**Hand-over after the visit to a pipeline inspection contractor**

Their crews check girth welds in the field. They want a motorised ultrasonic scanner that carries the probes once round the weld and gives every reading its position. They plan about 20 a year for their own fleet. This is a premium tool: data quality and uptime come before price, but it isn't a blank cheque.

**The pipe**
- Line pipe, 1020 mm outside, ±3 mm on diameter, 14 mm wall, up to 3 mm out of round on the radius.
- 3 mm polyethylene coating, stripped for 155 mm each side of the weld. The cap is 22 mm wide.
- It lies on skids with 400 mm clear underneath.
- At tie-ins only 200 mm of pipe is free beyond the weld. The other side has 700 mm.

**The scan**
- Their procedure needs two 32-element, 5 MHz arrays, one each side, and a 10 MHz time-of-flight pair, all in one pass.
- A full set of readings every 1 mm; one turn with overlap within 45 s.
- Probe distance from the weld true to 1 mm all round.
- Each probe adjustable by at least 50 mm along the pipe.
- The probe support carries 2.5 kg.
- Water comes from their ground pump, 1 bar, 6 mm tube.

**In the field**
- No power or data cable to the ground. Three hours' work per charge.
- Rain, mud and hosing down: IP66.
- One person lifts it on: no single lift above 18 kg, whole kit under 30 kg.
- Securing it on the pipe and releasing it takes under 100 N by hand.
- Handles, and levers if there are any, survive a 250 N pull.
- It must stay where it is if power fails, anywhere on the pipe, and must not start unless it is securely attached.

The designer's answer:

**What the pipe asks of the machine**

The worst place is the pipe's side, where the whole weight pulls along the track. I allow 16 kg for the moving unit, with its centre of gravity about 0.62 m from the pipe's axis. Underneath, the same weight hangs from whatever grips the pipe. The probes need steady contact in both places.

**A track on one side only**

Magnetic wheels on the pipe need no track, but the probes take up most of the bare strip, so the wheels would run on 3 mm of plastic, and nothing would hold them to a line. A guide band gives the probes a fixed distance from the weld. A bridge on two bands would be stiffer, but a second band would have to stand on the coating, which starts at 155 mm, and 200 mm is all there is. So one band sits 256 mm from the weld, and a frame reaches across.

The band is 120 x 3 mm hard stainless strip in two halves, on 24 stand-offs 16 mm high. Lugs at each seam are drawn together by an M6 screw at the strip's mid-thickness, so the pull doesn't bend the ends. The 7 mm seams take up 4 mm of diameter each way, and 2.5 mm shims carry the track across them.

**Gripping the edges**

Four grooved wheels grip the band's edges, two in front and two behind, with the rows 160 mm apart. The spindles stand 6° each side of the middle and point at the pipe's axis. Both faces of each edge are bevelled at 15°, and the V grooves wedge on them. The flank forces add up to 1 / sin 15° = 3.9 times the clamp force.

The carriage is split. The rear half slides with two 12 mm rods in the front half's bushes, and two springs pull it shut with 480 N each (13.3 N/mm x 36 mm). About 860 N reaches the wheels after friction, or 430 N a wheel. By moments about the far bearing, the clamp alone then loads the nearer 6000 bearing with 430 x 43.5 / 21 = 890 N, under its static rating of about 1.9 kN.

**Driving without a rack**

A rack can't slip, but it has to be cut round 3.3 m of track and kept clean in mud. I drive the two rear wheels by friction. Weight alone needs 157 N x 0.62 / 0.5305 = 183 N at the band, or 3.8 N m on wheels that roll at 20.9 mm. Rolling loss in the wedged grooves brings this to an estimated 5 to 6 N m.

A 90 W motor gives 0.155 N m x 120 x 0.44 = 8.2 N m. The ratio is 4 to 1 in spur gears and 30 to 1 in a worm set on each wheel. The worms' lead angle is 4.5°, so they lock at rest. At speed they don't, so a relay shorts the motor when power goes, and that slows them until they lock.

Grip is the narrow place. With 3,320 N on the driven flanks, the wheels slip at about 7 N m at a friction of 0.1, which is a greasy band. A separate encoder on a rubber tyre therefore rolls on the band and reads true position even when a wheel slips.

**One lever, and a lock that the drive can see**

The wheels' lower skirts reach 2.5 mm under each edge, so 5 mm of opening frees them. A cam and roller give 7 mm. The springs rise to 1,140 N when open. The cam lifts 11 mm in 80°, which takes 9 N m, and a friction washer that slows the lever's return adds about 4 N m. At 193 mm that is about 70 N by hand. The springs still win, and a lever let go halfway can strike the hand. Before release the brake must hold more than 9 N m and, as (9 + 9) / 0.193 is already 93 N, the lever must be longer, which also loads its rod and the plunger's pin more. Shut, the cam stands 4 mm off its roller, so the springs alone load the wheels and follow wear.

A sprung plunger drops into the shut cam. Its switch lies in the stop circuit, so an open clamp can't be driven. While open, the carriage stands on four acetal posts, with its grooves within 1 mm of the band's level.

**Reaching over the weld**

Three 20 mm aluminium profiles, 360 mm long, run between a root plate and a triangular end plate. A single thick arm would be simpler, but it would put both probe pairs in one line, and each needs the place next to the weld. The profiles' slots clamp the holders at any distance. With 2.5 kg at the weld, 206 mm from the root, the rails bend 24.5 x 206³ / (3 x 70,000 x 3 x 7,000) = 0.05 mm, even if each works alone.

**Keeping four soles on a wet pipe**

Each holder's foot slides radially on a miniature profile rail, 22 mm up and 5 mm down from its working height. Two springs press it with 12 N. About 0.3 kg moves with the probe, so contact varies from roughly 9 N under the pipe to 15 N on top. A fork and two pivot screws let the wedge tilt 10° each way.

The wedges are cross-linked polystyrene. Taking 2,340 m/s in the wedge, slopes of 36° and 22° give shear waves near 55° and longitudinal waves near 70° in steel. Carbide pins hold a 0.2 mm water film under the soles.

**Making twenty a year**

Twenty sets don't pay for moulds or dies. The chassis, drive housing, pods and instrument case are milled from 6061. The wheels are turned from 420 stainless, hardened, and ground on groove and spindle. Stand-offs are laser-cut and bent. The battery box and motor cover are printed in PA12, which makes their posts and ribs free of tooling.

Motor, worm sets, bearings, seals, slides, plunger, encoders, probes, battery pack and connectors are bought.

**Power, signals and water**

A 25.2 V, 7 Ah pack rides on the drive half. Three boards sit in the case: drive, processor and pulser. Results leave by radio. A set of readings takes 4 ms, and the scanner needs about 10 ms for each millimetre.

The two array cables and four hoses hang in loops that follow the holders. The farther time-of-flight lead runs in two clips under the top rail. A needle valve and manifold share out the water.

**Putting it together and keeping it running**

The wheels go into their pods first, then the pods onto each half. The halves meet over the band, and the tie bolts are tightened on sleeves that set the springs' length. Gear case, motor and frame follow. With the end plate off, holders slide off the rails. The pack charges in its box through a capped socket; changing it means four lid screws, which is slow in the rain.

**Check against the brief**

The model still has the weaker brake and the shorter lever, and it doesn't yet have the switches that sense the band's edge in the grooves.

- Pipe ±3 mm on diameter: met, 4 mm. Out of round 3 mm: met, 22 mm up and 5 mm down.
- Free pipe 200 and 700 mm: met, 160 and 606 mm with the clamp open.
- 400 mm under the pipe: met; the loop grip sweeps 311 mm from the pipe.
- Probes in one pass, a set every 1 mm: met on timing. The pin assignments of the pulser and receiver chips still need checking against their data sheets.
- 45 s a turn: met, 34 s for 370° at 24 V and about 40 s on a nearly empty pack.
- Probe distance within 1 mm: to be tested; it depends on how squarely the band is set, and how crews measure that from the weld is still to be worked out.
- Adjustment 50 mm: met, 66 mm at the least. For all of it, the array on the carriage's side needs the pipe thermometer, which is clamped to the same rail, slid aside.
- 2.5 kg on the frame: the rails bend only 0.05 mm; the root plate and its bolts are to be tested.
- Pump supply: the valve takes the 6 mm tube; flow at 1 bar is to be tested.
- No power or data cable to the ground: met, with pack and radio on board.
- Three hours: met by calculation with a new, warm pack, 176 Wh / 48 W = 3.7 h, but missed once age or cold takes a fifth of its charge; the average draw is to be tested, and the capacity at which a pack is replaced has to be set, and a way to keep it warm in the cold has to be found.
- IP66: to be tested.
- 18 and 30 kg: the first is met by estimate, 16 kg. The second isn't shown: the estimated 27 kg leaves out the charger and the radio's receiving end, which have to be weighed with the kit.
- Hand force 100 N: missed for a lever that can safely be let go. It is about 70 N with the present brake, which doesn't hold the lever. The band's screws take 3 N m, or 38 N on an 80 mm key. Still to be worked out are the stronger brake's disc springs, which have 6.5 mm between the cam and the instrument case, its grip when wet, and the longer lever with its rod and the plunger's pin.
- 250 N pull: to be tested. Pulled sideways, the front handle's tube bends at 250 x 174 / 363 = 120 MPa, which the twist from its grip brings to about 133 MPa; the present lever's rod sees 250 x 167 / 98 = 426 MPa. Both are below yield, about 205 MPa for the tube and 900 MPa for the rod if it is quenched and tempered, but a pull on the locked lever puts 250 x 193 / 20 = 2.4 kN on the plunger's pin. Whether the pin, its thread and its bracket's screws bear that must be calculated before release.
- Holding without power: to be tested, with vibration.
- No start unless attached: met for an open or unlocked clamp. Missed if the lever is shut with no band between the wheels, or with one row's skirts against the band's edge, 2.5 mm out, which only takes the roller farther from the shut cam; the switch can't tell. Before release, a further switch at each row, also in the stop circuit, must sense the band's edge in the grooves. Still to be worked out are their places, their leads and a switching point that tells a seated row from one 2.5 mm out, in mud and with worn wheels.
- Cost: not costed.

The weakest point is grip on a greasy band, 7 N m against 5 to 6. Crews must wipe the edges. As both figures are estimates, slip and rolling loss have to be measured on a dirty band; if they come any closer, the clamp springs must be stronger, and the lever and its brake with them.

design.py (build123d, millimetres) builds the pieces and their assembly, and ends with product, the parts list, where each made piece names the folder of its shop programs. Its other words: bodies: what moves as one, the first standing still; joins: how the copies of a body hold; joints: a tree, each at 0 in the pose drawn; stops: copies that meet at the end of a range; couples: gears, screws, belts and cables; followers: pushed along until they touch; springs: their two ends; cables: drawn only; order: each copy with the way it comes from, and how far; show: about six seconds of the product at work; stands: false if it is held, hung or bolted down; mounted: what a wall, door or bench holds; yearly: how many are made in a year; spec: the ratings, loads, sizes and flows of such a product; drives: what moves each axis; tools: tool points with their payload. Part 1 of 5:

FILE: design.py
"""Band-guided ultrasonic scanner for the girth welds of 1020 mm line pipe.

x runs round the pipe, y along it from the weld to the carriage; heights and radii count from the pipe's axis.
"""
import math

from build123d import *


# Pipe
PIPE_R, PIPE_WALL = 510, 14
PIPE_FROM, PIPE_TO = -450, 900
COAT_T, COAT_Y, COAT_BEVEL = 3, 155, 8
WELD_W, WELD_H = 22, 2.5

# Guide band
BAND_Y, BAND_W, BAND_T = 256, 120, 3
STAND_OFFS, STAND_OFF_W, STAND_OFF_H, STAND_OFF_L, STAND_OFF_T = 24, 15, 16, 96, 1.5
BAND_R = PIPE_R + COAT_T + STAND_OFF_H  # inside
BAND_MID, TRACK_R = BAND_Y + BAND_W / 2, BAND_R + BAND_T / 2
BEVEL_L, BEVEL_ANGLE = 1.8, 15  # on both faces of both edges
SEAM_ANGLE, SEAM_GAP = -82.5, 7  # two halves, which take up 4 mm of the pipe's diameter each way
SEAM_SHIMS, SEAM_SHIM_T = 2, 2.5  # none to five shims carry the track across each seam and leave 2.5 mm open at most
SEAM_ARC = math.degrees(SEAM_GAP / TRACK_R)
LUG_L, LUG_BOSS, LUG_H, LUG_SCREWS = 16, 12, 24, (-30, -16, 16, 30)
LUG_ANGLE = math.degrees((SEAM_GAP + LUG_L) / 2 / BAND_R)  # from the seam to the lug's middle
DRAW_Z, DRAW_L, DRAW_THREAD = STAND_OFF_H + BAND_T / 2, 40, 16  # the screw pulls in the middle of the band's thickness and doesn't bend it
KEY_SLOT_W, KEY_SLOT_L = LUG_BOSS + 0.4, 72  # room in the band for the lug's boss, the screw and its key
SEAM_PIN, SEAM_PIN_L, SEAM_PIN_SEAT, SEAM_PIN_Y, SEAM_PIN_Z = 6, 35, 13, 40, 7  # two dowels line the halves up
SEAM_PIN_HOLES = (SEAM_PIN - 0.02, SEAM_PIN + 0.05)  # press fit and sliding fit
AXIS_Z = BAND_R + BAND_T  # on site the pipe lies on skids, 0.4 m up, and the scanner passes under it

# Wheels and pods; heights count along the spindle from the middle of the band's thickness
WHEEL_ANGLE = 6  # each spindle points at the pipe's axis
WHEEL_D, WHEEL_RIM, WHEEL_SKIRT, WHEEL_LOW, WHEEL_HIGH = 40, 48, 45, -5, 6
GROOVE_ROOT = 36  # the ground V groove wedges on the bevels, at 3.9 times the clamp's force, and its root stays clear as the flanks wear
GROOVE_MOUTH = 44  # beyond it both rims are coned at 45 degrees, and lead the band in
ROLL_R = (WHEEL_D + BEVEL_L) / 2  # the wheels roll on the middle of the bevel
IDLER_Y, DRIVE_Y = BAND_Y - WHEEL_D / 2, BAND_Y + BAND_W + WHEEL_D / 2
SPINDLE_D, SEAL_SHAFT, SEAL_D, SEAL_W = 10, 12, 22, 7
POD_BEARING = (10, 26, 8)  # 6000
TIGHT, SLIDING = 0.01, 0.02  # a bearing's press fit, k6 on the shafts and N7 in the drive housing; a keyed seat under its hub's bore
POD_GROOVE = (27.2, 1.3)  # DIN 472
POD_LOW, POD_TOP, POD_SPIGOT_H, POD_BOSS = 8.5, 51.5, 3, 36
BEARING_LOW, SPACER_L, SPINDLE_RELIEF = 18.5, 13, 9.7
BEARING_HIGH = BEARING_LOW + POD_BEARING[2] + SPACER_L
BEARING_TOP = BEARING_HIGH + POD_BEARING[2]
POD_W = 52
IDLER_POD_L, IDLER_POD_H, IDLER_SPIGOT = 46, 12, 32
IDLER_HOLES = [(t, y) for t in (-22, 22) for y in (-17, 17)]
IDLER_SCREWS = IDLER_HOLES[1:]  # one pod serves both sides; its inner front hole lies under a root bolt and stays empty
DRIVE_POD_L, DRIVE_POD_H, DRIVE_SPIGOT = 72, 26, 43
DRIVE_SCREWS = [(t, y) for t in (-10, 18) for y in (-28, 28)]
DRIVE_SCREW_GRIP = 12
ROOF_R = TRACK_R + POD_TOP  # underside of both carriage halves
REST_D, REST_GAP, REST_STUD, REST_Y = 12, 1, 8, (286, 346)  # the open carriage stands on four posts, its grooves level with the band's edges
REST_L = POD_TOP - BAND_T / 2 - REST_GAP

# Gearing: 72 / 18 x 30 = 120 to 1
GEAR_M, GEAR_Z, PINION_Z, GEAR_W, GEAR_PLAY = 1, 72, 18, 8, 0.08
WORM_M, WORM_D, WORM_WHEEL_Z, WORM_WHEEL_W, WORM_PLAY = 1.25, 16, 30, 10, 0.1
WORM_HELIX = math.degrees(math.asin(WORM_M / WORM_D))  # under 5 degrees: it locks itself at rest and at a crawl
WORM_LEAD = math.pi * WORM_M / math.cos(math.radians(WORM_HELIX))
WORM_CENTRES = (WORM_D + WORM_WHEEL_Z * WORM_LEAD / math.pi) / 2
WORM_X = GEAR_M * GEAR_Z / 2
WORM_R = (WORM_X + WORM_CENTRES * math.cos(math.radians(WHEEL_ANGLE))) / math.sin(math.radians(WHEEL_ANGLE))
WORM_Z = WORM_R * math.cos(math.radians(WHEEL_ANGLE)) + WORM_CENTRES * math.sin(math.radians(WHEEL_ANGLE))
MESH = WORM_R - TRACK_R  # the worm wheel's middle, along the spindle
WORM_WHEEL_HUB, WORM_WHEEL_NOSE, WORM_WHEEL_KEY = 20, 15, (3, 16, 1.8, 1.4)  # DIN 6885: width, length, depth in shaft and hub
WORM_WHEEL_D = 41.4  # over the horns of its throat
WORM_L, WORM_HUB, WORM_PIN, WORM_PIN_AT, WORM_SHAFT, WORM_FRONT = 24, 22, 3, 18.5, 12, 23
WORM_BEARING, FRONT_BEARING = (8, 22, 7), (8, 19, 6)  # the 608 at the rear takes the thrust both ways; the shaft floats in the 698 at the front
WORM_COLLAR, FRONT_FLOAT = 11, 0.5  # the worm's front hub ends just behind the 698's inner ring and keeps it in its seat
WORM_ROOM, PULLER_ROOM = 20, (13, 4)  # the bore steps down toward the front, and leaves room for a puller behind the front bearing
GEAR_HUB, GEAR_HUB_L, GEAR_KEY = 12, 5, (2, 10, 1.2, 1)
GEAR_HOLES, GEAR_HOLE_D, GEAR_HOLE_R = 6, 16, 20
PINION_W, PINION_HUB, PINION_HUB_L = 9, 14, 7
MOTOR_ANGLE = 21
MOTOR_X = WORM_X + GEAR_M * (GEAR_Z + PINION_Z) / 2 * math.sin(math.radians(MOTOR_ANGLE))
MOTOR_Z = WORM_Z + GEAR_M * (GEAR_Z + PINION_Z) / 2 * math.cos(math.radians(MOTOR_ANGLE))
MOTOR_D, MOTOR_L, MOTOR_PILOT, MOTOR_SHAFT, MOTOR_SHAFT_L, MOTOR_PCD = 38, 72, 16, 6, 24, 26

# Carriage halves
DECK, CARRIAGE_W = 612, 176
CHASSIS_Y, CHASSIS_L = 212, 110
HOUSING_Y, HOUSING_L, HOUSING_TOP, HOUSING_STEP, HOUSING_SPINE = 328, 156, 620, 104, 92
HOUSING_END = HOUSING_Y + HOUSING_L
GREASE_Y, GREASE_Z, GREASE_WALL = DRIVE_Y + 15, 601, 13  # a screw in each side shuts the worm wheel's grease hole
BEARING_PROUD = 2  # the rear worm bearings locate the gear case
PEDESTAL_W, PEDESTAL_L, PEDESTAL_Y, HANDLE_BOSS_W = 80, 64, 216, 30
POCKET_W, POCKET_Y = 42, 243  # a square pocket lightens the pedestal
ROD_X, ROD_Z, ROD_D, ROD_L, ROD_SEAT = 74, 591, 12, 144, 34
ROD_F7, ROD_HOLE = ROD_D - 0.03, ROD_D - 0.07  # the rod runs in its bushes, and is pressed into the drive housing
BUSH_D, BUSH_L, BUSH_SPAN, WIPER_D, WIPER_L, BORE_CAP_L, BORE_CAP_GRIP = 14, 15, 79, 18, 3.5, 3, 0.3
TIE_X, TIE_L, TIE_THREAD, CLAMP_FLOOR = 12, 180, 49, 346  # each bolt is 10 mm into its thread before it begins to press its spring
DRAIN_W, DRAIN_L, DRAIN_H = 8, 100, 9  # a slot under each spring drains its pocket and shows its coils
SLEEVE_D, SLEEVE_WALL = 12, 1.5  # the tie bolts are tightened on sleeves, which set the springs' length
CLAMP_SPRING = dict(wire=3.5, outer=20, active_coils=22, fitted_length=108, free_length=144)  # 480 N each, of which 430 reach the wheels
CLAMP_TRAVEL = 7
CHASSIS_END, SPRING_END = CHASSIS_Y + CHASSIS_L, CLAMP_FLOOR + CLAMP_SPRING["fitted_length"]

# Clamp lever and cam
CAM_X, CAM_Y, CAM_FLOOR, CAM_R, CAM_LOBE_H, CAM_H, CAM_NOSE = 57, 305, 603, 12, 9, 23.5, 30
CAM_SWING, CAM_RISE = 90, 80  # the cam lifts evenly through 80 degrees and goes on past centre
CAM_GAP = 4  # shut, it stands off its roller, so that the springs follow the halves' flexing and 0.4 mm of wear on the flanks
CAM_HORN, CAM_HEEL, CAM_ROOM = 16, 24, (-30, 24)  # horn and heel meet the front wall of the cam's room, and are the lever's stops
ROLLER_D, ROLLER_W, ROLLER_STUD, ROLLER_OFFSET, ROLLER_IN, ROLLER_ROOM = 16, 11, 16, 6, 6, 19  # KR 16; its offset brings the cam's push in line with the rods
ROLLER_SHANK = 8.5  # the stud's plain 8 mm stand in a bore of 6 H7, above its thread
BRAKE_D, BRAKE_T = 23, 1  # a fibre washer under the cam, pressed by disc springs with 1150 N, brakes the lever with 4.2 N m; the clamp's springs return it with 8
DISCS, DISC, DISC_SET = 3, (10.2, 20, 1.1), 1.3  # DIN 2093 A 20, pressed from 1.55 to 1.3 high
CAM_PIN_D, CAM_PIN_L = 10, 35
CAM_Z = CAM_FLOOR + BRAKE_T
CAM_PIN_SEAT = CAM_PIN_L - BRAKE_T - CAM_H - DISCS * DISC_SET
LEVER_D, LEVER_Z, LEVER_ANGLE, LEVER_ROOT, LEVER_REACH, LEVER_ARM, LEVER_BEND, LEVER_PIN = 10, 620, 34, 10, 102, 116, 25, 19
BALL_D, BALL_H, BALL_THREAD = 25, 22.5, 12

# Catch: a sprung plunger drops into the shut cam, and only then closes its switch in the stop circuit
CATCH_R, CATCH_ANGLE = 20, 170  # from the cam's pivot
CATCH_PIN, CATCH_STROKE, CATCH_THREAD, CATCH_NOSE, CATCH_H, CATCH_KNOB = 6, 6, 10, 10, 16, 18
CATCH_HOLE, CATCH_OUTLET = CATCH_PIN + 0.2, (145, 10, 8)  # in the cam; the lead's angle, height and radius
QUADRANT_R, QUADRANT_T, QUADRANT_OVER, CATCH_PLAY = 25.5, 4, 22, 0.5  # at any other angle of the lever the plunger rides on a quadrant of the cam
CATCH_SPOT = Vector(CATCH_R, 0).rotate(Axis.Z, CATCH_ANGLE)
CATCH_Z = CAM_Z + CAM_LOBE_H + QUADRANT_T + CATCH_PLAY + CATCH_NOSE
CATCH_BRACKET_L, CATCH_BRACKET_W, CATCH_FOOT, CATCH_SCREW_Y = 31, 24, 12, 6.5  # its bracket lies against the handle's boss
CATCH_FLUTE, CATCH_FLUTE_R = 1.5, 8
CATCH_BACK = HANDLE_BOSS_W / 2 - CAM_X - CATCH_SPOT.X
CATCH_SCREWS = [(CATCH_BACK + CATCH_FOOT / 2, side * CATCH_SCREW_Y) for side in (-1, 1)]

# Gaskets of closed-cell foam are drawn at their free thickness; bosses round the screws let them be squeezed by a third
GASKET_T, GASKET_GAP, BOSS_PLAY = 1.5, 1, 0.2
BOSSES = {3: 6, 4: 7, 5: 8}

# Gear case and motor cover
GEAR_CASE_L, GEAR_CASE_FLOOR, GEAR_CASE_R, GEAR_ROOM, PINION_ROOM = 24, 4, 43, 38.5, 16
GEAR_EAR_X, GEAR_CASE_CORNER, MOTOR_PLATE_T = 81, 33, 6
GEAR_CASE_SCREWS = [(0, -33), (0, 33), (MOTOR_X, MOTOR_Z - WORM_Z + 23)]
PLATE_PIN, PLATE_PIN_L, PLATE_PIN_SEAT, PLATE_PINS = 4, 14, 8, [(-12, -37), (12, 37)]  # two dowels set the pinion's centre distance
PLATE_PIN_HOLES = (PLATE_PIN - 0.02, PLATE_PIN + 0.05)  # press fit in the gear case, sliding fit in the motor plate
COVER_W, COVER_L, COVER_CORNER, COVER_WALL, COVER_GLAND = 60, 83, 16, 2.5, 25
COVER_FLANGE, COVER_FLANGE_R, COVER_SCREW = 4, 5, 25
MOTOR_PLATE_Y = HOUSING_END + GEAR_CASE_L + GASKET_GAP
MOTOR_Y = MOTOR_PLATE_Y + MOTOR_PLATE_T

# Handles
TUBE_D, TUBE_WALL, TUBE_BEND, HANDLE_Z = 18, 2, 36, 808
FRONT_HANDLE_Y, FRONT_HANDLE_END, HANDLE_SOCKET = 308, 156, 24
LOOP_Y, LOOP_FOOT, LOOP_TOP, LOOP_FLARE = 470, 66, 108, 18
BAR_L, BAR_W, BAR_H, BAR_SCREW, BAR_THREAD = 160, 24, 22, 24, 32
GRIP_D, GRIP_L = 23, 108
PLUG_HEAD, PLUG_L = 3, 10

# Battery box
BOX_Y, BOX_W, BOX_L, BOX_H, BOX_R, BOX_WALL, BOX_FLOOR, BOX_LID = 395, 84, 122, 120, 8, 3, 8, 5
BOX_SCREWS, BOX_COUNTERBORE = [(x, y) for x in (-24, 24) for y in (-45, 18)], 5
BOX_LID_SCREWS = [(x, y) for x in (-36, 36) for y in (-55.5, 55.5)]
PACK_W, PACK_L, PACK_H, PACK_Y, PACK_PAD_T = 77, 76, 109, -12, 6  # the pad is squeezed by a third
PACK_SOCKET, PACK_PLUG_IN, PACK_PLUG_OUT = (20, 94), 6, 9
PACK_TAB_W, PACK_TAB_HOLE, PACK_TAB_T = 26, 20, 1.5
CONTROLS_Y, STOP_Z, SWITCH_Z, GLAND_Z = 42.5, 88, 54, 22  # on the far side
PANEL_HOLE, PANEL_FLAT, PANEL_NUT_H = 16.4, 7.2, 2.5  # a flat keeps each switch from turning
BOX_POST_H, CHARGE_SPOT = 13, (14, 54)  # the rear posts end above the switches' nuts; the pack is charged through the rear wall

# Band encoder
ENCODER_PIVOT_X, ENCODER_PIVOT_Z, ENCODER_Y, ENCODER_ARM_T = -20, 574, 265, 10
ENCODER_D, ENCODER_L, ENCODER_NOSE, ENCODER_SHAFT = 24, 22, 14, 6
TYRE_BORE, TYRE_CORD, ENCODER_WHEEL_W, TYRE_AT = 27, 3, 12, 8.5
TYRE_R = TYRE_BORE / 2 + TYRE_CORD - 0.2  # as it is pressed on the band
ENCODER_Z = BAND_R + BAND_T + TYRE_R
ENCODER_SPRING_X, ENCODER_SPRING_SEAT, ENCODER_SPRING_POCKET = 22, -7, 4
ENCODER_SPRING = dict(wire=0.7, outer=6, active_coils=10, fitted_length=19, free_length=24)
BRACKET_W, BRACKET_L, BRACKET_H, BRACKET_SCREWS = 16, 34, 15, (19, 29)

# Instrument case
CASE_Y, CASE_Z, CASE_W, CASE_L, CASE_R, CASE_WALL, CASE_FLOOR = 215, 634, 236, 81, 12, 5, 4
TRAY_H, TRAY_RIM, TRAY_TAPER, LID_H = 48, 6, 17, 27
ROOM_W, ROOM_R, WAIST_W, WAIST_L, WAIST_Y = 184, 6, 224, 28, 49
CASE_SCREWS = [(x, y) for x in (-98, 98) for y in (28, 70)]
TRAY_SCREWS = [(x, y) for x in (-30, 30) for y in (11, 57)]
LID_WINDOW_W, LID_WINDOW_L = 140, 36
MODULE_Y, MODULE_W, MODULE_H, MODULE_ROOF = 17, 240, 44, 3
VISOR_L, VISOR_T, VISOR_R, VISOR_SLOPE, VISOR_STEP = 42, 3, 4, 21, 0.6  # the step is the seam at its root
LID_Z = CASE_Z + TRAY_H + GASKET_GAP
MODULE_Z = LID_Z + LID_H + GASKET_GAP
FRONT_SOCKETS = [(-78, 36), (78, 36), (78, 17)]  # band encoder, service port, thermometer
TETHER_SPOT, TETHER_THREAD = (102, 25), 7  # a screw holds the cord of the service port's cap
REAR_SOCKETS = [(-70, 26), (70, 26), (-46, 26)]  # battery, motor, catch
SOCKET_THREAD, SOCKET_FLANGE, SOCKET_FACE, SOCKET_TAIL, ROUND_PLUG_L = 16, 18, 4, 8, 20
COAX_X, SPARE_X, COAX_Z, COAX_THREAD = 47, 74, 13, 10
ARRAY_X, ARRAY_Z, ARRAY_WINDOW = 57, 21, (44, 14)
ARRAY_PLUG_W, ARRAY_PLUG_H, ARRAY_PLUG_T, ARRAY_FLANGE, JACK = 62, 34, 26, 4, (25, 11)
ARRAY_OUTLET = (24, 19)
ANTENNA_X, ANTENNA_Y = 38, 72
BOARD_W, BOARD_L, BOARD_T, BOARD_Y, LEDGE_X, LEDGE_H, LEDGE_THREAD, PILLAR_L = 176, 48, 2.4, 41, 76, 5, 5.5, 25
BOARD_HOLES = [(x, y) for x in (-83, 83) for y in (-19, 19)]
DRIVE_PORTS = dict(battery=(-62, 10), motor=(62, 10), thermometer=(66, -14), catch=(-52, 19.5), ribbon=(0, -18))  # where the leads plug in
PROCESSOR_PORTS = dict(encoder=(-66, -14), service=(66, -14), drive=(0, -18), pulser=(0, 17), echoes=[(-39, 17), (39, 17)], remote=(-58, 6), data=(58, 6))
PULSER_PORTS = dict(ribbon=(0, -18), echoes=[(-25, -6), (25, -6)], arrays=[(-ARRAY_X, 14), (ARRAY_X, 14)], coax=[(x, -20) for x in (-40, 40, -52, 52)])
HEAT_PAD_W, HEAT_PAD_T, HEAT_PAD_SUNK = 24, 7, 1  # under the motor bridge, which squeezes it by 1 mm

# Probe frame
RAIL, RAIL_L, RAIL_X, RAIL_Z, RAIL_RISE = 20, 360, 110, 600, 60
SLOT_W, SLOT_LIP, RAIL_CORE, RAIL_THREAD = 6.1, 1.6, 4.2, 14  # 20 mm profile, slot 6
RAIL_TOP = RAIL_Z + RAIL / 2
PLATE_T, PLATE_R = 6, 5
RAIL_END = CHASSIS_Y - PLATE_T
RAIL_START = RAIL_END - RAIL_L
RAIL_SPOTS = [(-RAIL_X, 0), (RAIL_X, 0), (0, RAIL_RISE)]
WINDOW = [(10, 6), (84, 6), (10, 53)]
WINDOW_R, SPARE_HOLE = 2.5, (66, -2)
ROOT_SLOT_X, ROOT_SLOT_L, ROOT_BOLT_Z, ROOT_APRON = 37, 44, 592, 22
ROOT_STEP = 2  # the root plate is thicker between the rails, which lie against its steps and can't turn
ROOT_PIN, ROOT_PIN_L, ROOT_PIN_SEAT, ROOT_PINS_Z, ROOT_GROOVE = 4, 8, 6, (587, 603), (4.1, 2.5)  # two dowels in a groove keep the frame upright at any height
ROOT_FACE = RAIL_END - ROOT_STEP
KNOB_D, KNOB_H, KNOB_STUD = 28, 18, 12
COAX_D, LEAD_CLIPS_Y = 3, (86, -63)  # two clips carry the farther TOFD lead under the top rail
LEAD_CLIP_W, LEAD_CLIP_T, LEAD_CLIP_REACH = 10, 1.5, 8.5

# Probe holders; heights count from the pipe's face
PROBE_ANGLE, ARRAY_KNOB_Y, TOFD_KNOB_Y = 5.5, 26, 30
SADDLE_T, SADDLE_BACK, SADDLE_L, SADDLE_POST = 7, 14, 44, 22
ARRAY_SADDLE = dict(height=24, screws=[(0, 8), (0, 18)])
TOFD_SADDLE = dict(height=13, screws=[(-5, 7.5), (5, 7.5)])
TONGUE_W, TONGUE_H, NUT_L = 5.9, 1.4, 10
HANGER_T, HANGER_Z, GUIDE_W, GUIDE_H, GUIDE_X, GUIDE_D, GUIDE_L = 16, 70, 46, 24, 16, 6, 80
SLIDE_W, SLIDE_H, SLIDE_L, SLIDE_PITCH = 9, 6.5, 60, 20  # miniature profile rail, size 9
RUNNER_W, RUNNER_H, RUNNER_L, RUNNER_HOLES = 20, 10, 29, [(x, y) for x in (-7.5, 7.5) for y in (-5, 5)]  # its ball carriage
RUNNER_Z, RUNNER_WEB, SLIDE_GROOVE, SLIDE_RUN_OUT = 85, 3.5, 1, 8
RUNNER_Y = HANGER_T / 2 - RUNNER_WEB
SLIDE_Y = RUNNER_Y - RUNNER_H
PIVOT_Z, FOOT_W, FOOT_H, POST_W, POST_T = 12, 42, 14, 12, 6
LIFT = 22
SLIDE_Z = HANGER_Z - LIFT + SLIDE_L / 2
PROBE_SPRING = dict(wire=0.7, outer=9, active_coils=24, fitted_length=HANGER_Z - PIVOT_Z - FOOT_H / 2, free_length=90)  # 6 N each
WASHER_T, FORK_H, FORK_BAR, FORK_ARM, FORK_PLAY, FORK_CLEAR = 1.6, 12, 10, 8, 0.5, 2.4
STOP_AT, STOP_PIN, STOP_HOLE, PIVOT_D, PIVOT_DEPTH = 8.5, 3, 6, 5, 4  # 10 degrees each way
STOP_PIN_HOLE = STOP_PIN - 0.02  # press fit
FORK_Y = FOOT_H / 2 + WASHER_T
ARRAY_WEDGE = dict(width=40, length=44, heel=21, slope=36, flat=24, port=(10, 10), groove=[(10, 18), (10, -10), (-10, -10), (-10, 18)])  # 55 degree shear waves
TOFD_WEDGE = dict(width=24, length=34, heel=15, slope=22, flat=10, port=(0, 12), groove=[(6, -5), (6, 8), (0, 12), (-6, 8), (-6, -5)])  # 70 degree longitudinal waves
WATER_GROOVE_W, WATER_GROOVE_H = 2, 1.2  # it leads the water round the sound's path, for either way of scanning
ABSORBER_W, ABSORBER_H, ABSORBER_T, ABSORBER_Z = 28, 26, 3, 20.5  # in the array wedge's front wall, where the echo of the sole lands
PROBE_L, PROBE_W, PROBE_H, PROBE_FLANGE_W, PROBE_FLANGE_T = 24, 20, 16, 36, 5
PROBE_SCREWS = [(x, y) for x in (-14, 14) for y in (-7, 7)]
TOFD_THREAD, TOFD_NOSE, TOFD_DEPTH = 10, 8, 7.5  # the probe seats on its face, and its shoulder stays clear of the wedge
WEAR_PIN_D, WEAR_PIN_HOLE, WEAR_PIN_L, WEAR_PIN_IN = 3, 3.1, 5, 4
FILM = 0.2  # the wear pins keep the soles this far off the pipe, and the water fills the gap
WATER_WAY, NIPPLE_BORE, NIPPLE_SHANK, BARB_H = 4.2, 2.5, 10, 16

# Thermometer clamp and water manifold
SENSOR_KNOB_Y, SENSOR_POST, SENSOR_L, SENSOR_H, SENSOR_X, SENSOR_Y, SENSOR_D = 126, 20, 36, 20, -24, 26, 12
MANIFOLD_Y, MANIFOLD_L, MANIFOLD_W, MANIFOLD_H = 177, 52, 30, 16
GALLERY_X, GALLERY_Z, MANIFOLD_SCREW, OUTLET_THREAD, OUTLETS = 13, 6, 17, 6, (-18, -6, 6, 18)

# Metric threads: pitch, tap drill, clearance hole; socket heads: diameter, key
THREADS = {3: (0.5, 2.5, 3.4), 4: (0.7, 3.3, 4.5), 5: (0.8, 4.2, 5.5), 6: (1, 5, 6.6), 8: (1.25, 6.8, 9)}
HEADS = {3: (5.5, 2.5), 4: (7, 3), 5: (8.5, 4), 6: (10, 5), 8: (13, 6)}
LEAD_IN, CENTRE_HOLE = 0.5, 2.5

UP, DOWN = (Align.CENTER, Align.CENTER, Align.MIN), (Align.CENTER, Align.CENTER, Align.MAX)
X, Y, Z = Vector(1, 0, 0), Vector(0, 1, 0), Vector(0, 0, 1)


def sin(angle):
    return math.sin(math.radians(angle))


def cos(angle):
    return math.cos(math.radians(angle))


def tan(angle):
    return math.tan(math.radians(angle))


def polar(r, angle):
    return r * cos(angle), r * sin(angle)


def aim(at, way, across=None):
    """The place at a point whose z points that way."""
    return Location(Plane(origin=at, x_dir=across or (Y if abs(Vector(way).X) > 0.9 else X), z_dir=way))


def spoke(angle, y, r):
    """The place at radius r from the pipe's axis, with z pointing outward."""
    return Rot(0, angle, 0) * Pos(0, y, r)


def turned(*outline):
    """A solid of revolution about z, from its (radius, z) outline."""
    with BuildPart() as solid:
        with BuildSketch(Plane.XZ):
            Polygon(*outline, align=None)
        revolve(axis=Axis.Z)
    return solid.part


def ring(bore, outside, length):
    with BuildPart() as solid:
        Cylinder(outside / 2, length, align=UP)
        Hole(bore / 2)
    return solid.part


def corners(sketch):
    """The vertices of a sketch at which its outline has a kink."""
    def kinked(v):
        ways = [e.tangent_at(0 if (e @ 0 - Vector(v)).length < 1e-5 else 1) for e in sketch.edges() if min((e @ t - Vector(v)).length for t in (0, 1)) < 1e-5]
        return len(ways) == 2 and ways[0].cross(ways[1]).length > 0.01
    return [v for v in sketch.vertices() if kinked(v)]


# Hole features: each is cut at the current locations, against their z.
def plain_hole(d, depth):
    Cylinder(d / 2, depth, align=DOWN, mode=Mode.SUBTRACT)


def drilled_hole(d, depth, point=140):
    add(turned((0, 0), (d / 2, 0), (d / 2, -depth), (0, -depth - d / 2 / tan(point / 2))), mode=Mode.SUBTRACT)


def seat(d, depth):
    add(turned((0, 0), (d / 2 + LEAD_IN, 0), (d / 2, -LEAD_IN), (d / 2, -depth), (0, -depth)), mode=Mode.SUBTRACT)


def tapped_hole(m, depth):
    pitch, drill, _ = THREADS[m]
    plain_hole(m, depth)
    drilled_hole(drill, depth + 2 * pitch)


def screw_hole(m, depth, counterbore=0):
    plain_hole(THREADS[m][2], depth)
    if counterbore:
        plain_hole(HEADS[m][0] + 1, counterbore)


def sunk_hole(m, depth):
    """For an ISO 10642 head."""
    plain_hole(THREADS[m][2], depth)
    Cone(0, 1.12 * m, 1.12 * m, align=DOWN, mode=Mode.SUBTRACT)


def gasket_boss(m):
    """Stands on the current locations, along their z."""
    Cylinder(BOSSES[m] / 2, GASKET_GAP, align=UP)


def boss_hole(m):
    plain_hole(BOSSES[m] + BOSS_PLAY, GASKET_T)


def teeth(module, count, play, helix=0):
    """The outline of an involute gear, 20 degrees, with a tooth on +x."""
    pitch = module * count / 2 / cos(helix)
    base = pitch * math.cos(math.atan(tan(20) / cos(helix)))
    root, tip = pitch - 1.25 * module, pitch + module

    def involute(r):
        a = math.acos(min(base / r, 1))
        return math.degrees(math.tan(a) - a)

    def flank(r, side, middle):
        return polar(r, middle + side * (90 / count - math.degrees(play / 2 / pitch) + involute(pitch) - involute(r)))

    foot, edges = max(base, root), []
    for k in range(count):
        a = 360 * k / count
        for side in (-1, 1):
            edges.append(Edge.make_three_point_arc(*(flank(r, side, a) for r in (foot, (foot + tip) / 2, tip))))
            if foot > root:
                edges.append(Edge.make_line(flank(root, side, a), flank(foot, side, a)))
        edges.append(Edge.make_three_point_arc(flank(tip, -1, a), polar(tip, a), flank(tip, 1, a)))
        edges.append(Edge.make_three_point_arc(flank(root, 1, a), polar(root, a + 180 / count), flank(root, -1, a + 360 / count)))
    return Face(Wire(edges))


def keyseat(key, shaft, z):
    """A closed keyway on a shaft's +x side."""
    with BuildSketch(Plane.YZ.offset(shaft / 2 - key[2])) as slot:
        with Locations((0, z)):
            SlotOverall(key[1], key[0], rotation=90)
    extrude(slot.sketch, amount=key[2] + 1, mode=Mode.SUBTRACT)


def keyway(key, bore):
    """An open keyway on a bore's +x side."""
    Box(bore / 2 + key[3], key[0], 200, align=(Align.MIN, Align.CENTER, Align.CENTER), mode=Mode.SUBTRACT)


# ---------------------------------------------------------------- pipe and band
def make_pipe():
    with BuildPart() as pipe:
        with BuildSketch():
            with BuildLine():
                Polyline((PIPE_R, WELD_W / 2), (PIPE_R, PIPE_TO), (PIPE_R - PIPE_WALL, PIPE_TO), (PIPE_R - PIPE_WALL, PIPE_FROM), (PIPE_R, PIPE_FROM), (PIPE_R, -WELD_W / 2))
                ThreePointArc((PIPE_R, -WELD_W / 2), (PIPE_R + WELD_H, 0), (PIPE_R, WELD_W / 2))
            make_face()
        revolve(axis=Axis.Y)
    return pipe.part


def make_coating(length):
    return turned((PIPE_R, 0), (PIPE_R + 0.5, 0), (PIPE_R + COAT_T, COAT_BEVEL), (PIPE_R + COAT_T, length), (PIPE_R, length))


def band_face(side, past=0):
    """The (radius, z) outline of the band's inner or outer face, drawn on so far past its edges."""
    face = TRACK_R + side * BAND_T / 2
    edge = face - side * (BEVEL_L + past) * tan(BEVEL_ANGLE)
    return [(edge, -past), (face, BEVEL_L), (face, BAND_W - BEVEL_L), (edge, BAND_W + past)]


BAND_ARC, KEY_SLOT_ARC = 180 - SEAM_ARC, math.degrees(KEY_SLOT_L / TRACK_R)


def at_band_ends(angle, spots=(0,)):
    """Places on the band's outer face, so many degrees in from each end."""
    return [Rot(0, 0, a) * aim((BAND_R + BAND_T, 0, BAND_W / 2 + y), X) for a in (angle, BAND_ARC - angle) for y in spots]


BAND_HOLES = at_band_ends(LUG_ANGLE - SEAM_ARC / 2, LUG_SCREWS)


def make_band():
    """One half, of hard-rolled strip."""
    with BuildPart() as band:
        with BuildSketch(Plane.XZ):
            Polygon(*band_face(1), *reversed(band_face(-1)), align=None)
        revolve(axis=Axis.Z, revolution_arc=BAND_ARC)
        for start in (-1, BAND_ARC - KEY_SLOT_ARC):
            with BuildSketch(Plane.XZ.rotated((0, 0, start))):
                with Locations((TRACK_R, BAND_W / 2)):
                    Rectangle(2 * BAND_T, KEY_SLOT_W)
            revolve(axis=Axis.Z, revolution_arc=KEY_SLOT_ARC + 1, mode=Mode.SUBTRACT)
        with Locations(*BAND_HOLES):
            sunk_hole(4, BAND_T + 1)
    return band.part


def make_stand_off():
    """A channel on its side, with its origin under the middle of its flat."""
    tip, back = STAND_OFF_W / 2 - STAND_OFF_T, -STAND_OFF_W / 2 - STAND_OFF_T
    with BuildPart() as channel:
        for inset, mode in ((0, Mode.ADD), (STAND_OFF_T, Mode.SUBTRACT)):
            with BuildSketch(Plane.XZ) as outline:
                Polygon((tip, inset), (tip, STAND_OFF_H - inset), (back + inset, STAND_OFF_H - inset), (back + inset, inset), align=None)
                fillet(outline.vertices().group_by(Axis.X)[0], 2 * STAND_OFF_T - inset)
            extrude(amount=STAND_OFF_L / 2, both=True, mode=mode)
    return channel.part


LUG_SEAT = Pos(-SEAM_GAP / 2, 0, -PIPE_R - COAT_T) * spoke(LUG_ANGLE, 0, BAND_R - 0.03)


def make_band_lug():
    """It stands on the pipe under the band's end; x = 0 faces the seam."""
    with BuildPart() as lug:
        Box(LUG_L, STAND_OFF_L, LUG_H, align=(Align.MIN, Align.CENTER, Align.MIN))
        with Locations(*[LUG_SEAT * Pos(0, side * (STAND_OFF_L + LUG_BOSS) / 2) for side in (-1, 1)]):
            Box(2 * LUG_L, STAND_OFF_L, LUG_H, align=UP, mode=Mode.SUBTRACT)
        with Locations(*[LUG_SEAT * Pos(0, y) for y in LUG_SCREWS]):
            tapped_hole(4, 9)
        with Locations(aim((0, 0, DRAW_Z), -X)):
            plain_hole(6, LUG_L)  # M6
        with Locations(aim((0, 0, SEAM_PIN_Z), -X)):
            plain_hole(3, LUG_L)  # M3, for the shims
        for side, d in zip((1, -1), SEAM_PIN_HOLES):
            with Locations(aim((0, side * SEAM_PIN_Y, SEAM_PIN_Z), -X)):
                seat(d, LUG_L)
    return lug.part


def make_seam_shim():
    """A slice of the band and its lug, which hangs on the seam's dowels and is screwed to one lug."""
    half, low, high, edge = BAND_W / 2, STAND_OFF_H, STAND_OFF_H + BAND_T, BEVEL_L * tan(BEVEL_ANGLE)
    right = [(STAND_OFF_L / 2, 1), (STAND_OFF_L / 2, low), (half - BEVEL_L, low), (half, low + edge), (half, high - edge), (half - BEVEL_L, high), (LUG_BOSS / 2, high), (LUG_BOSS / 2, LUG_H)]
    with BuildPart() as shim:
        with BuildSketch():
            Polygon(*right, *[(-x, y) for x, y in reversed(right)], align=None)
        extrude(amount=SEAM_SHIM_T)
        with Locations((0, DRAW_Z)):
            Hole(THREADS[6][2] / 2)
        with Locations((-SEAM_PIN_Y, SEAM_PIN_Z), (SEAM_PIN_Y, SEAM_PIN_Z)):
            Hole(SEAM_PIN_HOLES[1] / 2)
        with Locations((0, SEAM_PIN_Z, SEAM_SHIM_T)):
            sunk_hole(3, SEAM_SHIM_T)
    return shim.part


# ---------------------------------------------------------------- wheels and gearing
CLIP_GROOVES = {10: (9.6, 1.1), 8: (7.6, 0.9)}


def clip_groove(shaft, z):
    """The outline of a DIN 471 groove that begins at z."""
    floor, width = CLIP_GROOVES[shaft]
    return [((shaft - SLIDING) / 2, z), (floor / 2, z), (floor / 2, z + width), ((shaft - SLIDING) / 2, z + width)]


def journal(shaft, start, end):
    """A bearing seat, and the step down from it to the shaft's end."""
    return [((shaft + TIGHT) / 2, start), ((shaft + TIGHT) / 2, end - 1), ((shaft - SLIDING) / 2, end - 1)]


def centre_hole(end):
    return [(CENTRE_HOLE * tan(30), end), (0, end - CENTRE_HOLE)]


IDLER_CLIP, DRIVE_CLIP, SPINDLE_END = BEARING_TOP, MESH + WORM_WHEEL_W / 2, 3
WHEEL_KEY_Z = DRIVE_CLIP - 2 - WORM_WHEEL_KEY[1] / 2


def groove_width(r):
    return BAND_T + 2 * (r - WHEEL_D / 2 - BEVEL_L) * tan(BEVEL_ANGLE)


def groove_flank(side, rim):
    """The (radius, z) outline of one side of the groove, from the rim to the root."""
    mouth, root = GROOVE_MOUTH / 2, GROOVE_ROOT / 2
    return [(rim, side * (groove_width(mouth) / 2 + rim - mouth)), *[(r, side * groove_width(r) / 2) for r in (mouth, root)]]


def wheel_outline(clip):
    rim, skirt, end, lower = WHEEL_RIM / 2, WHEEL_SKIRT / 2, clip + SPINDLE_END, BEARING_HIGH - SPACER_L
    return [(0, WHEEL_LOW), (skirt - 1.5, WHEEL_LOW), (skirt, WHEEL_LOW + 1.5), *groove_flank(-1, skirt), *reversed(groove_flank(1, rim)),
            (rim, WHEEL_HIGH - 1), (rim - 1, WHEEL_HIGH), (SEAL_SHAFT / 2 + 1, WHEEL_HIGH), (SEAL_SHAFT / 2, WHEEL_HIGH + 1), (SEAL_SHAFT / 2, BEARING_LOW - 1), (SEAL_SHAFT / 2 - 0.3, BEARING_LOW),
            ((SPINDLE_D + TIGHT) / 2, BEARING_LOW), ((SPINDLE_D + TIGHT) / 2, lower), (SPINDLE_RELIEF / 2, lower), (SPINDLE_RELIEF / 2, BEARING_HIGH),
            *journal(SPINDLE_D, BEARING_HIGH, BEARING_TOP), *clip_groove(SPINDLE_D, clip), ((SPINDLE_D - SLIDING) / 2, end - LEAD_IN), (SPINDLE_D / 2 - LEAD_IN, end), *centre_hole(end)]


def make_idler_wheel():
    with BuildPart() as wheel:
        add(turned(*wheel_outline(IDLER_CLIP)))
    return wheel.part


def make_drive_wheel():
    with BuildPart() as wheel:
        add(turned(*wheel_outline(DRIVE_CLIP)))
        keyseat(WORM_WHEEL_KEY, SPINDLE_D, WHEEL_KEY_Z)
    return wheel.part


def pod(length, height, spigot):
    """A wheel's housing, with its origin in the face that seats on the carriage."""
    with BuildPart() as housing:
        with BuildSketch():
            RectangleRounded(POD_W, length, 4)
        extrude(amount=-height)
        Cylinder(POD_BOSS / 2, POD_TOP - POD_LOW, align=DOWN)
        Cylinder(spigot / 2 - 0.03, POD_SPIGOT_H, align=UP)
        chamfer(housing.edges().group_by(Axis.Z)[-1], LEAD_IN)
        with Locations((0, 0, POD_SPIGOT_H)):
            seat(POD_BEARING[1], POD_SPIGOT_H + POD_TOP - BEARING_LOW)
        with Locations(aim((0, 0, POD_LOW - POD_TOP), -Z)):
            seat(SEAL_D, BEARING_LOW - POD_LOW)
        with Locations((0, 0, BEARING_TOP - POD_TOP)):
            Cylinder(POD_GROOVE[0] / 2, POD_GROOVE[1], align=UP, mode=Mode.SUBTRACT)
    return housing.part


def make_idler_pod():
    with BuildPart() as housing:
        add(pod(IDLER_POD_L, IDLER_POD_H, IDLER_SPIGOT))
        with Locations(*IDLER_HOLES):
            screw_hole(4, IDLER_POD_H)
    return housing.part


def make_drive_pod():
    with BuildPart() as housing:
        add(pod(DRIVE_POD_L, DRIVE_POD_H, DRIVE_SPIGOT))
        with Locations(*[aim((t, y, -DRIVE_POD_H), -Z) for t, y in DRIVE_SCREWS]):
            screw_hole(5, DRIVE_POD_H, DRIVE_POD_H - DRIVE_SCREW_GRIP)
    return housing.part


OUTER_SPACER, INNER_SPACER = (22, POD_BEARING[1] - 0.2), (SPINDLE_D + 0.2, 14)


def make_bearing_spacer():
    with BuildPart() as spacer:
        add(ring(*OUTER_SPACER, SPACER_L))
    return spacer.part


def make_inner_spacer():
    """It backs the lower bearing's inner ring while the spindle is pressed in."""
    with BuildPart() as spacer:
        add(ring(*INNER_SPACER, SPACER_L))
    return spacer.part


REST_NECK, REST_RELIEF = 1.5, 4.6
REST_OUTLINE = [(0, REST_STUD), (2.4, REST_STUD), (3, REST_STUD - 0.6), (3, REST_NECK), (REST_RELIEF / 2, REST_NECK), (REST_RELIEF / 2, 0), (REST_D / 2, 0), (REST_D / 2, -REST_L), (0, -REST_L)]


def make_rest_post():
    """M6."""
    with BuildPart() as post:
        add(turned(*REST_OUTLINE))
    return post.part


WORM_TIP, WORM_ROOT = WORM_D / 2 + WORM_M, WORM_D / 2 - 1.2 * WORM_M
WORM_WHEEL_R, WORM_WHEEL_FOOT = WORM_CENTRES - WORM_D / 2, BEARING_TOP - MESH


def worm_wheel_gap(height):
    """The gap that the worm's hob rolls out on the wheel's +x side, at one height."""
    def rolled(side, y):
        rho = math.hypot(y, height)
        along = side * (WORM_LEAD / 4 + WORM_PLAY / 2 + (WORM_D / 2 - rho) * tan(20)) + WORM_LEAD * math.atan2(height, y) / math.tau
        slope = side * tan(20) * y / rho + WORM_LEAD * height / rho ** 2 / math.tau
        ahead = (y - WORM_D / 2) / slope
        return polar(math.hypot(ahead, WORM_CENTRES - y), math.degrees(math.atan2(ahead, WORM_CENTRES - y) + (along - ahead) / WORM_WHEEL_R))

    deep, shallow = math.sqrt((WORM_TIP + 0.2 * WORM_M) ** 2 - height ** 2), WORM_CENTRES - WORM_WHEEL_D / 2
    with BuildSketch(Plane.XY.offset(height)) as gap:
        with BuildLine():
            left, right = (ThreePointArc(*[rolled(side, y) for y in (WORM_D / 2 + 0.6 * (deep - WORM_D / 2), (WORM_D / 2 + shallow) / 2, shallow)]) for side in (-1, 1))
            Polyline(left @ 0, *[(WORM_CENTRES - deep, rolled(side, deep)[1]) for side in (-1, 1)], right @ 0)
            Line(left @ 1, right @ 1)
        make_face()
    return gap.sketch


def make_worm_wheel():
    """The throated wheel of a matched set, with its hub turned and keyed to suit."""
    half, hub = WORM_WHEEL_W / 2, WORM_WHEEL_HUB / 2
    with BuildPart() as gap:
        loft([worm_wheel_gap(k * (half + 0.1) / 2) for k in range(-2, 3)])
    with BuildPart() as wheel:
        add(turned((0, half), (WORM_WHEEL_D / 2, half), (WORM_WHEEL_D / 2, -half), (hub, -half), (hub, WORM_WHEEL_FOOT + 5.5), (WORM_WHEEL_NOSE / 2, WORM_WHEEL_FOOT + 3), (WORM_WHEEL_NOSE / 2, WORM_WHEEL_FOOT), (0, WORM_WHEEL_FOOT)))
        Torus(WORM_CENTRES, WORM_D / 2 - WORM_M, mode=Mode.SUBTRACT)
        with PolarLocations(0, WORM_WHEEL_Z, start_angle=180 / WORM_WHEEL_Z):
            add(gap.part, mode=Mode.SUBTRACT)
        Hole(SPINDLE_D / 2)
        keyway(WORM_WHEEL_KEY, SPINDLE_D)
    return wheel.part


WORM_GAP = WORM_LEAD / 2 + WORM_PLAY - 2 * (WORM_D / 2 - WORM_ROOT) * tan(20)  # at the root
WORM_REAR = HOUSING_END + BEARING_PROUD - WORM_BEARING[2] - DRIVE_Y
GEAR_AT = WORM_REAR + WORM_BEARING[2]
GEAR_CLIP, GEAR_KEY_Z = GEAR_AT + GEAR_HUB_L + GEAR_W, GEAR_AT + (GEAR_HUB_L + GEAR_W) / 2
WORM_START, WORM_END = -WORM_FRONT - FRONT_BEARING[2], GEAR_CLIP + 2.5
WORM_NOSE, WORM_PIN_HOLE = WORM_START - 1.5, aim((WORM_SHAFT / 2, 0, WORM_PIN_AT), X)


def make_worm():
    """The hardened and ground worm of the set, bored and cross-drilled."""
    mouth, hub, ends = WORM_GAP / 2 + (WORM_TIP + 0.3 - WORM_ROOT) * tan(20), WORM_SHAFT / 2, WORM_L / 2 + WORM_TIP - WORM_SHAFT / 2
    with BuildPart() as turn:
        with BuildLine() as path:
            Helix(WORM_LEAD, WORM_LEAD, WORM_D / 2)
        with BuildSketch(Plane.XZ):
            Polygon((WORM_ROOT, -WORM_GAP / 2), (WORM_TIP + 0.3, -mouth), (WORM_TIP + 0.3, mouth), (WORM_ROOT, WORM_GAP / 2), align=None)
        sweep(path=path.line, is_frenet=True)
    collar, front = WORM_COLLAR / 2, FRONT_FLOAT - WORM_FRONT
    with BuildPart() as worm:
        add(Rot(0, 0, 90) * turned((0, front), (collar, front), (collar, -ends), (hub, -ends), (WORM_TIP, -WORM_L / 2), (WORM_TIP, WORM_L / 2), (hub, ends), (hub, WORM_HUB), (0, WORM_HUB)))
        for k in range(-5, 5):
            add(Pos(0, 0, k * WORM_LEAD) * turn.part, mode=Mode.SUBTRACT)
        Hole(WORM_BEARING[0] / 2)
        with Locations(WORM_PIN_HOLE):
            plain_hole(WORM_PIN, WORM_SHAFT)
    return worm.part


def make_worm_shaft():
    bore, slip, shaft = WORM_BEARING[0], (WORM_BEARING[0] - SLIDING) / 2, WORM_SHAFT / 2
    with BuildPart() as spindle:
        add(turned((0, WORM_NOSE + CENTRE_HOLE), (CENTRE_HOLE * tan(30), WORM_NOSE), (slip - 1, WORM_NOSE), (slip, WORM_NOSE + 1), (slip, WORM_HUB), (shaft, WORM_HUB), (shaft, WORM_REAR), *journal(bore, WORM_REAR, GEAR_AT), *clip_groove(bore, GEAR_CLIP),
                   (slip, WORM_END - LEAD_IN), (bore / 2 - LEAD_IN, WORM_END), *centre_hole(WORM_END)))
        keyseat(GEAR_KEY, bore, GEAR_KEY_Z)
        with Locations(WORM_PIN_HOLE):
            plain_hole(WORM_PIN, WORM_SHAFT)
    return spindle.part


def make_gear():
    with BuildPart() as gear:
        extrude(teeth(GEAR_M, GEAR_Z, GEAR_PLAY), amount=GEAR_W, dir=Z)
        Cylinder(GEAR_HUB / 2, GEAR_HUB_L, align=DOWN)
        Hole(WORM_BEARING[0] / 2)
        keyway(GEAR_KEY, WORM_BEARING[0])
        with PolarLocations(GEAR_HOLE_R, GEAR_HOLES):
            Hole(GEAR_HOLE_D / 2)
    return gear.part


def make_pinion():
    with BuildPart() as pinion:
        extrude(teeth(GEAR_M, PINION_Z, GEAR_PLAY), amount=PINION_W, dir=Z)
        Cylinder(PINION_HUB / 2, PINION_W + PINION_HUB_L, align=UP)
        Hole(MOTOR_SHAFT / 2)
        with Locations(aim((PINION_HUB / 2, 0, PINION_W + PINION_HUB_L / 2), X)):
            plain_hole(3, PINION_HUB / 2)  # M3
    return pinion.part


# ---------------------------------------------------------------- carriage
def carriage_blank(length, top):
    """A carriage half from its front face on, with z = 0 at the deck; its underside is square to both spindles."""
    half, ridge = CARRIAGE_W / 2, ROOF_R * tan(WHEEL_ANGLE / 2)
    eaves = ROOF_R - (half - ridge) * tan(WHEEL_ANGLE) - DECK
    with BuildPart() as blank:
        with BuildSketch(Plane.XZ):
            Polygon((-half, eaves), (-ridge, ROOF_R - DECK), (ridge, ROOF_R - DECK), (half, eaves), (half, top - DECK), (-half, top - DECK), align=None)
        extrude(amount=-length)
    return blank.part


def under_pod(side, y, spots=((0, 0),)):
    """Places on the underside of a carriage half, round a spindle."""
    return [Pos(0, 0, -DECK) * spoke(side * WHEEL_ANGLE, y, ROOF_R) * aim((side * t, along, 0), -Z) for t, along in spots]

def make_chassis():
    top, rear = CASE_Z - DECK, CHASSIS_L
    handle, cam = FRONT_HANDLE_Y - CHASSIS_Y, (CAM_X, CAM_Y - CHASSIS_Y)
    middle = PEDESTAL_Y - CHASSIS_Y + PEDESTAL_L / 2
    with BuildPart() as chassis:
        add(carriage_blank(CHASSIS_L, DECK))
        with BuildSketch() as pedestal:
            with Locations((0, middle)):
                Rectangle(PEDESTAL_W, PEDESTAL_L)
            with Locations((0, (middle + rear) / 2)):
                Rectangle(HANDLE_BOSS_W, rear - middle)
            fillet(pedestal.vertices().filter_by_position(Axis.Y, 0, rear - 1), 7)
        extrude(amount=top)
        with BuildSketch(Plane.XY.offset(top)):  # lightening pocket
            with Locations((0, POCKET_Y - CHASSIS_Y)):
                RectangleRounded(POCKET_W, POCKET_W, 9)
        extrude(amount=ROOF_R + 8 - CASE_Z, mode=Mode.SUBTRACT)
        with BuildSketch():  # the cam's room
            with Locations((cam[0] + CAM_ROOM[0], cam[1] - CAM_R - 0.1)):
                RectangleRounded(CAM_ROOM[1] - CAM_ROOM[0], CHASSIS_L, 7, align=(Align.MIN, Align.MIN))
        extrude(amount=CAM_FLOOR - DECK, mode=Mode.SUBTRACT)
        with Locations((*cam, CAM_FLOOR - DECK)):
            plain_hole(CAM_PIN_D, CAM_PIN_SEAT)
            plain_hole(8, DECK - PIPE_R)  # M8, through
        with Locations(CATCH_SPOT + cam):
            with Locations(*CATCH_SCREWS):
                tapped_hole(5, 11)
        with Locations(*[(x, y + CASE_Y - CHASSIS_Y, top) for x, y in TRAY_SCREWS]):
            tapped_hole(5, 10)
        with Locations((0, handle, top)):
            seat(TUBE_D + 0.1, HANDLE_SOCKET)
        with Locations(aim((-HANDLE_BOSS_W / 2, handle, top / 2), -X)):
            screw_hole(5, HANDLE_BOSS_W / 2)
            plain_hole(5, HANDLE_BOSS_W)  # M5
        for side in (-1, 1):
            with Locations(*under_pod(side, IDLER_Y - CHASSIS_Y)):
                seat(IDLER_SPIGOT, POD_SPIGOT_H + 1)
            with Locations(*under_pod(side, IDLER_Y - CHASSIS_Y, IDLER_SCREWS)):
                tapped_hole(4, 10)
            with Locations(*under_pod(side, REST_Y[0] - CHASSIS_Y)):
                tapped_hole(6, REST_STUD + 1.5)
            with Locations(aim((side * ROD_X, rear, ROD_Z - DECK), Y)):
                seat(WIPER_D, WIPER_L)
            with Locations(aim((side * ROD_X, 0, ROD_Z - DECK), -Y)):
                seat(BUSH_D, CHASSIS_L)  # reamed through, for both bushes in line
            with Locations(aim((side * TIE_X, rear, WORM_Z - DECK), Y)):
                tapped_hole(8, TIE_THREAD)
            with Locations(aim((side * ROOT_SLOT_X, 0, ROOT_BOLT_Z - DECK), -Y)):
                tapped_hole(6, 14)
        with Locations(*[aim((0, 0, z - DECK), -Y) for z in ROOT_PINS_Z]):
            drilled_hole(ROOT_PIN - 0.02, ROOT_PIN_SEAT)  # press fit
        with Locations(*[aim((ENCODER_PIVOT_X, ENCODER_Y + y - CHASSIS_Y, ROOF_R - DECK), -Z) for y in BRACKET_SCREWS]):
            tapped_hole(4, 9)
        with Locations(aim((ENCODER_PIVOT_X + ENCODER_SPRING_X, ENCODER_Y - WASHER_T - ENCODER_ARM_T / 2 - CHASSIS_Y, ROOF_R - DECK), -Z)):
            plain_hole(ENCODER_SPRING["outer"] + 1, ENCODER_SPRING_POCKET)
    return chassis.part


GREASE_HOLES = [aim((side * CARRIAGE_W / 2, GREASE_Y - HOUSING_Y, GREASE_Z - DECK), side * X) for side in (-1, 1)]
DRAIN_Y = CLAMP_FLOOR - HOUSING_Y + (DRAIN_L + DRAIN_W) / 2 + 1


def make_drive_housing():
    top, rear, wheel = HOUSING_TOP - DECK, HOUSING_L, DRIVE_Y - HOUSING_Y
    with BuildPart() as housing:
        add(carriage_blank(HOUSING_L, HOUSING_TOP))
        with BuildSketch():  # ledges, over which the lever swings
            with Locations(*[(side * (HOUSING_SPINE + CARRIAGE_W) / 2, 0) for side in (-1, 1)]):
                RectangleRounded(CARRIAGE_W, 2 * HOUSING_STEP, 10)
        extrude(amount=top, mode=Mode.SUBTRACT)
        with BuildSketch(Plane.XY.offset(top)):  # the roller's room
            with Locations((CAM_X - ROLLER_OFFSET, 0)):
                SlotCenterToCenter(2 * ROLLER_IN, ROLLER_ROOM, rotation=90)
        extrude(amount=CAM_FLOOR - HOUSING_TOP, mode=Mode.SUBTRACT)
        with Locations((CAM_X - ROLLER_OFFSET, ROLLER_IN, CAM_FLOOR - DECK)):
            seat(6, ROLLER_SHANK)  # reamed H7
            tapped_hole(6, ROLLER_STUD + 1.5)
        with BuildSketch(Plane.XY.offset(ROOF_R - DECK)):  # drains
            with Locations(*[(side * TIE_X, DRAIN_Y) for side in (-1, 1)]):
                SlotCenterToCenter(DRAIN_L, DRAIN_W, rotation=90)
        extrude(amount=DRAIN_H, mode=Mode.SUBTRACT)
        with Locations(*[(x, y + BOX_Y - HOUSING_Y, top) for x, y in BOX_SCREWS]):
            tapped_hole(4, 8)
        for side in (-1, 1):
            with Locations((side * BAR_SCREW, LOOP_Y - HOUSING_Y, top)):
                tapped_hole(6, 9)
            with Locations(*under_pod(side, wheel)):
                seat(DRIVE_SPIGOT, DRIVE_CLIP + SPINDLE_END + 1 - POD_TOP)
            with Locations(*under_pod(side, wheel, DRIVE_SCREWS)):
                tapped_hole(5, 12)
            with Locations(*under_pod(side, rear - 34, [(5, 0)])):
                plain_hole(32, 32)  # lightening
            with Locations(aim((side * WORM_X, rear, WORM_Z - DECK), Y)):
                seat(WORM_BEARING[1], WORM_BEARING[2] - BEARING_PROUD)
                plain_hole(WORM_ROOM, rear - wheel + WORM_FRONT - 1)
                plain_hole(FRONT_BEARING[1] - TIGHT, rear - wheel - WORM_START + LEAD_IN)  # the ring stops on the reamer's lead
                plain_hole(PULLER_ROOM[0], rear - wheel - WORM_START + PULLER_ROOM[1])
            with Locations(aim((side * TIE_X, rear, WORM_Z - DECK), Y)):
                plain_hole(CLAMP_SPRING["outer"] + 1, HOUSING_END - CLAMP_FLOOR)
                plain_hole(SLEEVE_D + 1, HOUSING_L)
            with Locations(aim((side * GEAR_EAR_X, rear, WORM_Z - DECK), Y)):
                tapped_hole(5, 11)
            with Locations(aim((side * ROD_X, 0, ROD_Z - DECK), -Y)):
                seat(ROD_HOLE, ROD_SEAT)
            with Locations(*under_pod(side, REST_Y[1] - HOUSING_Y)):
                tapped_hole(6, REST_STUD + 1.5)
        with Locations(*GREASE_HOLES):
            plain_hole(5, GREASE_WALL)  # M5
    return housing.part
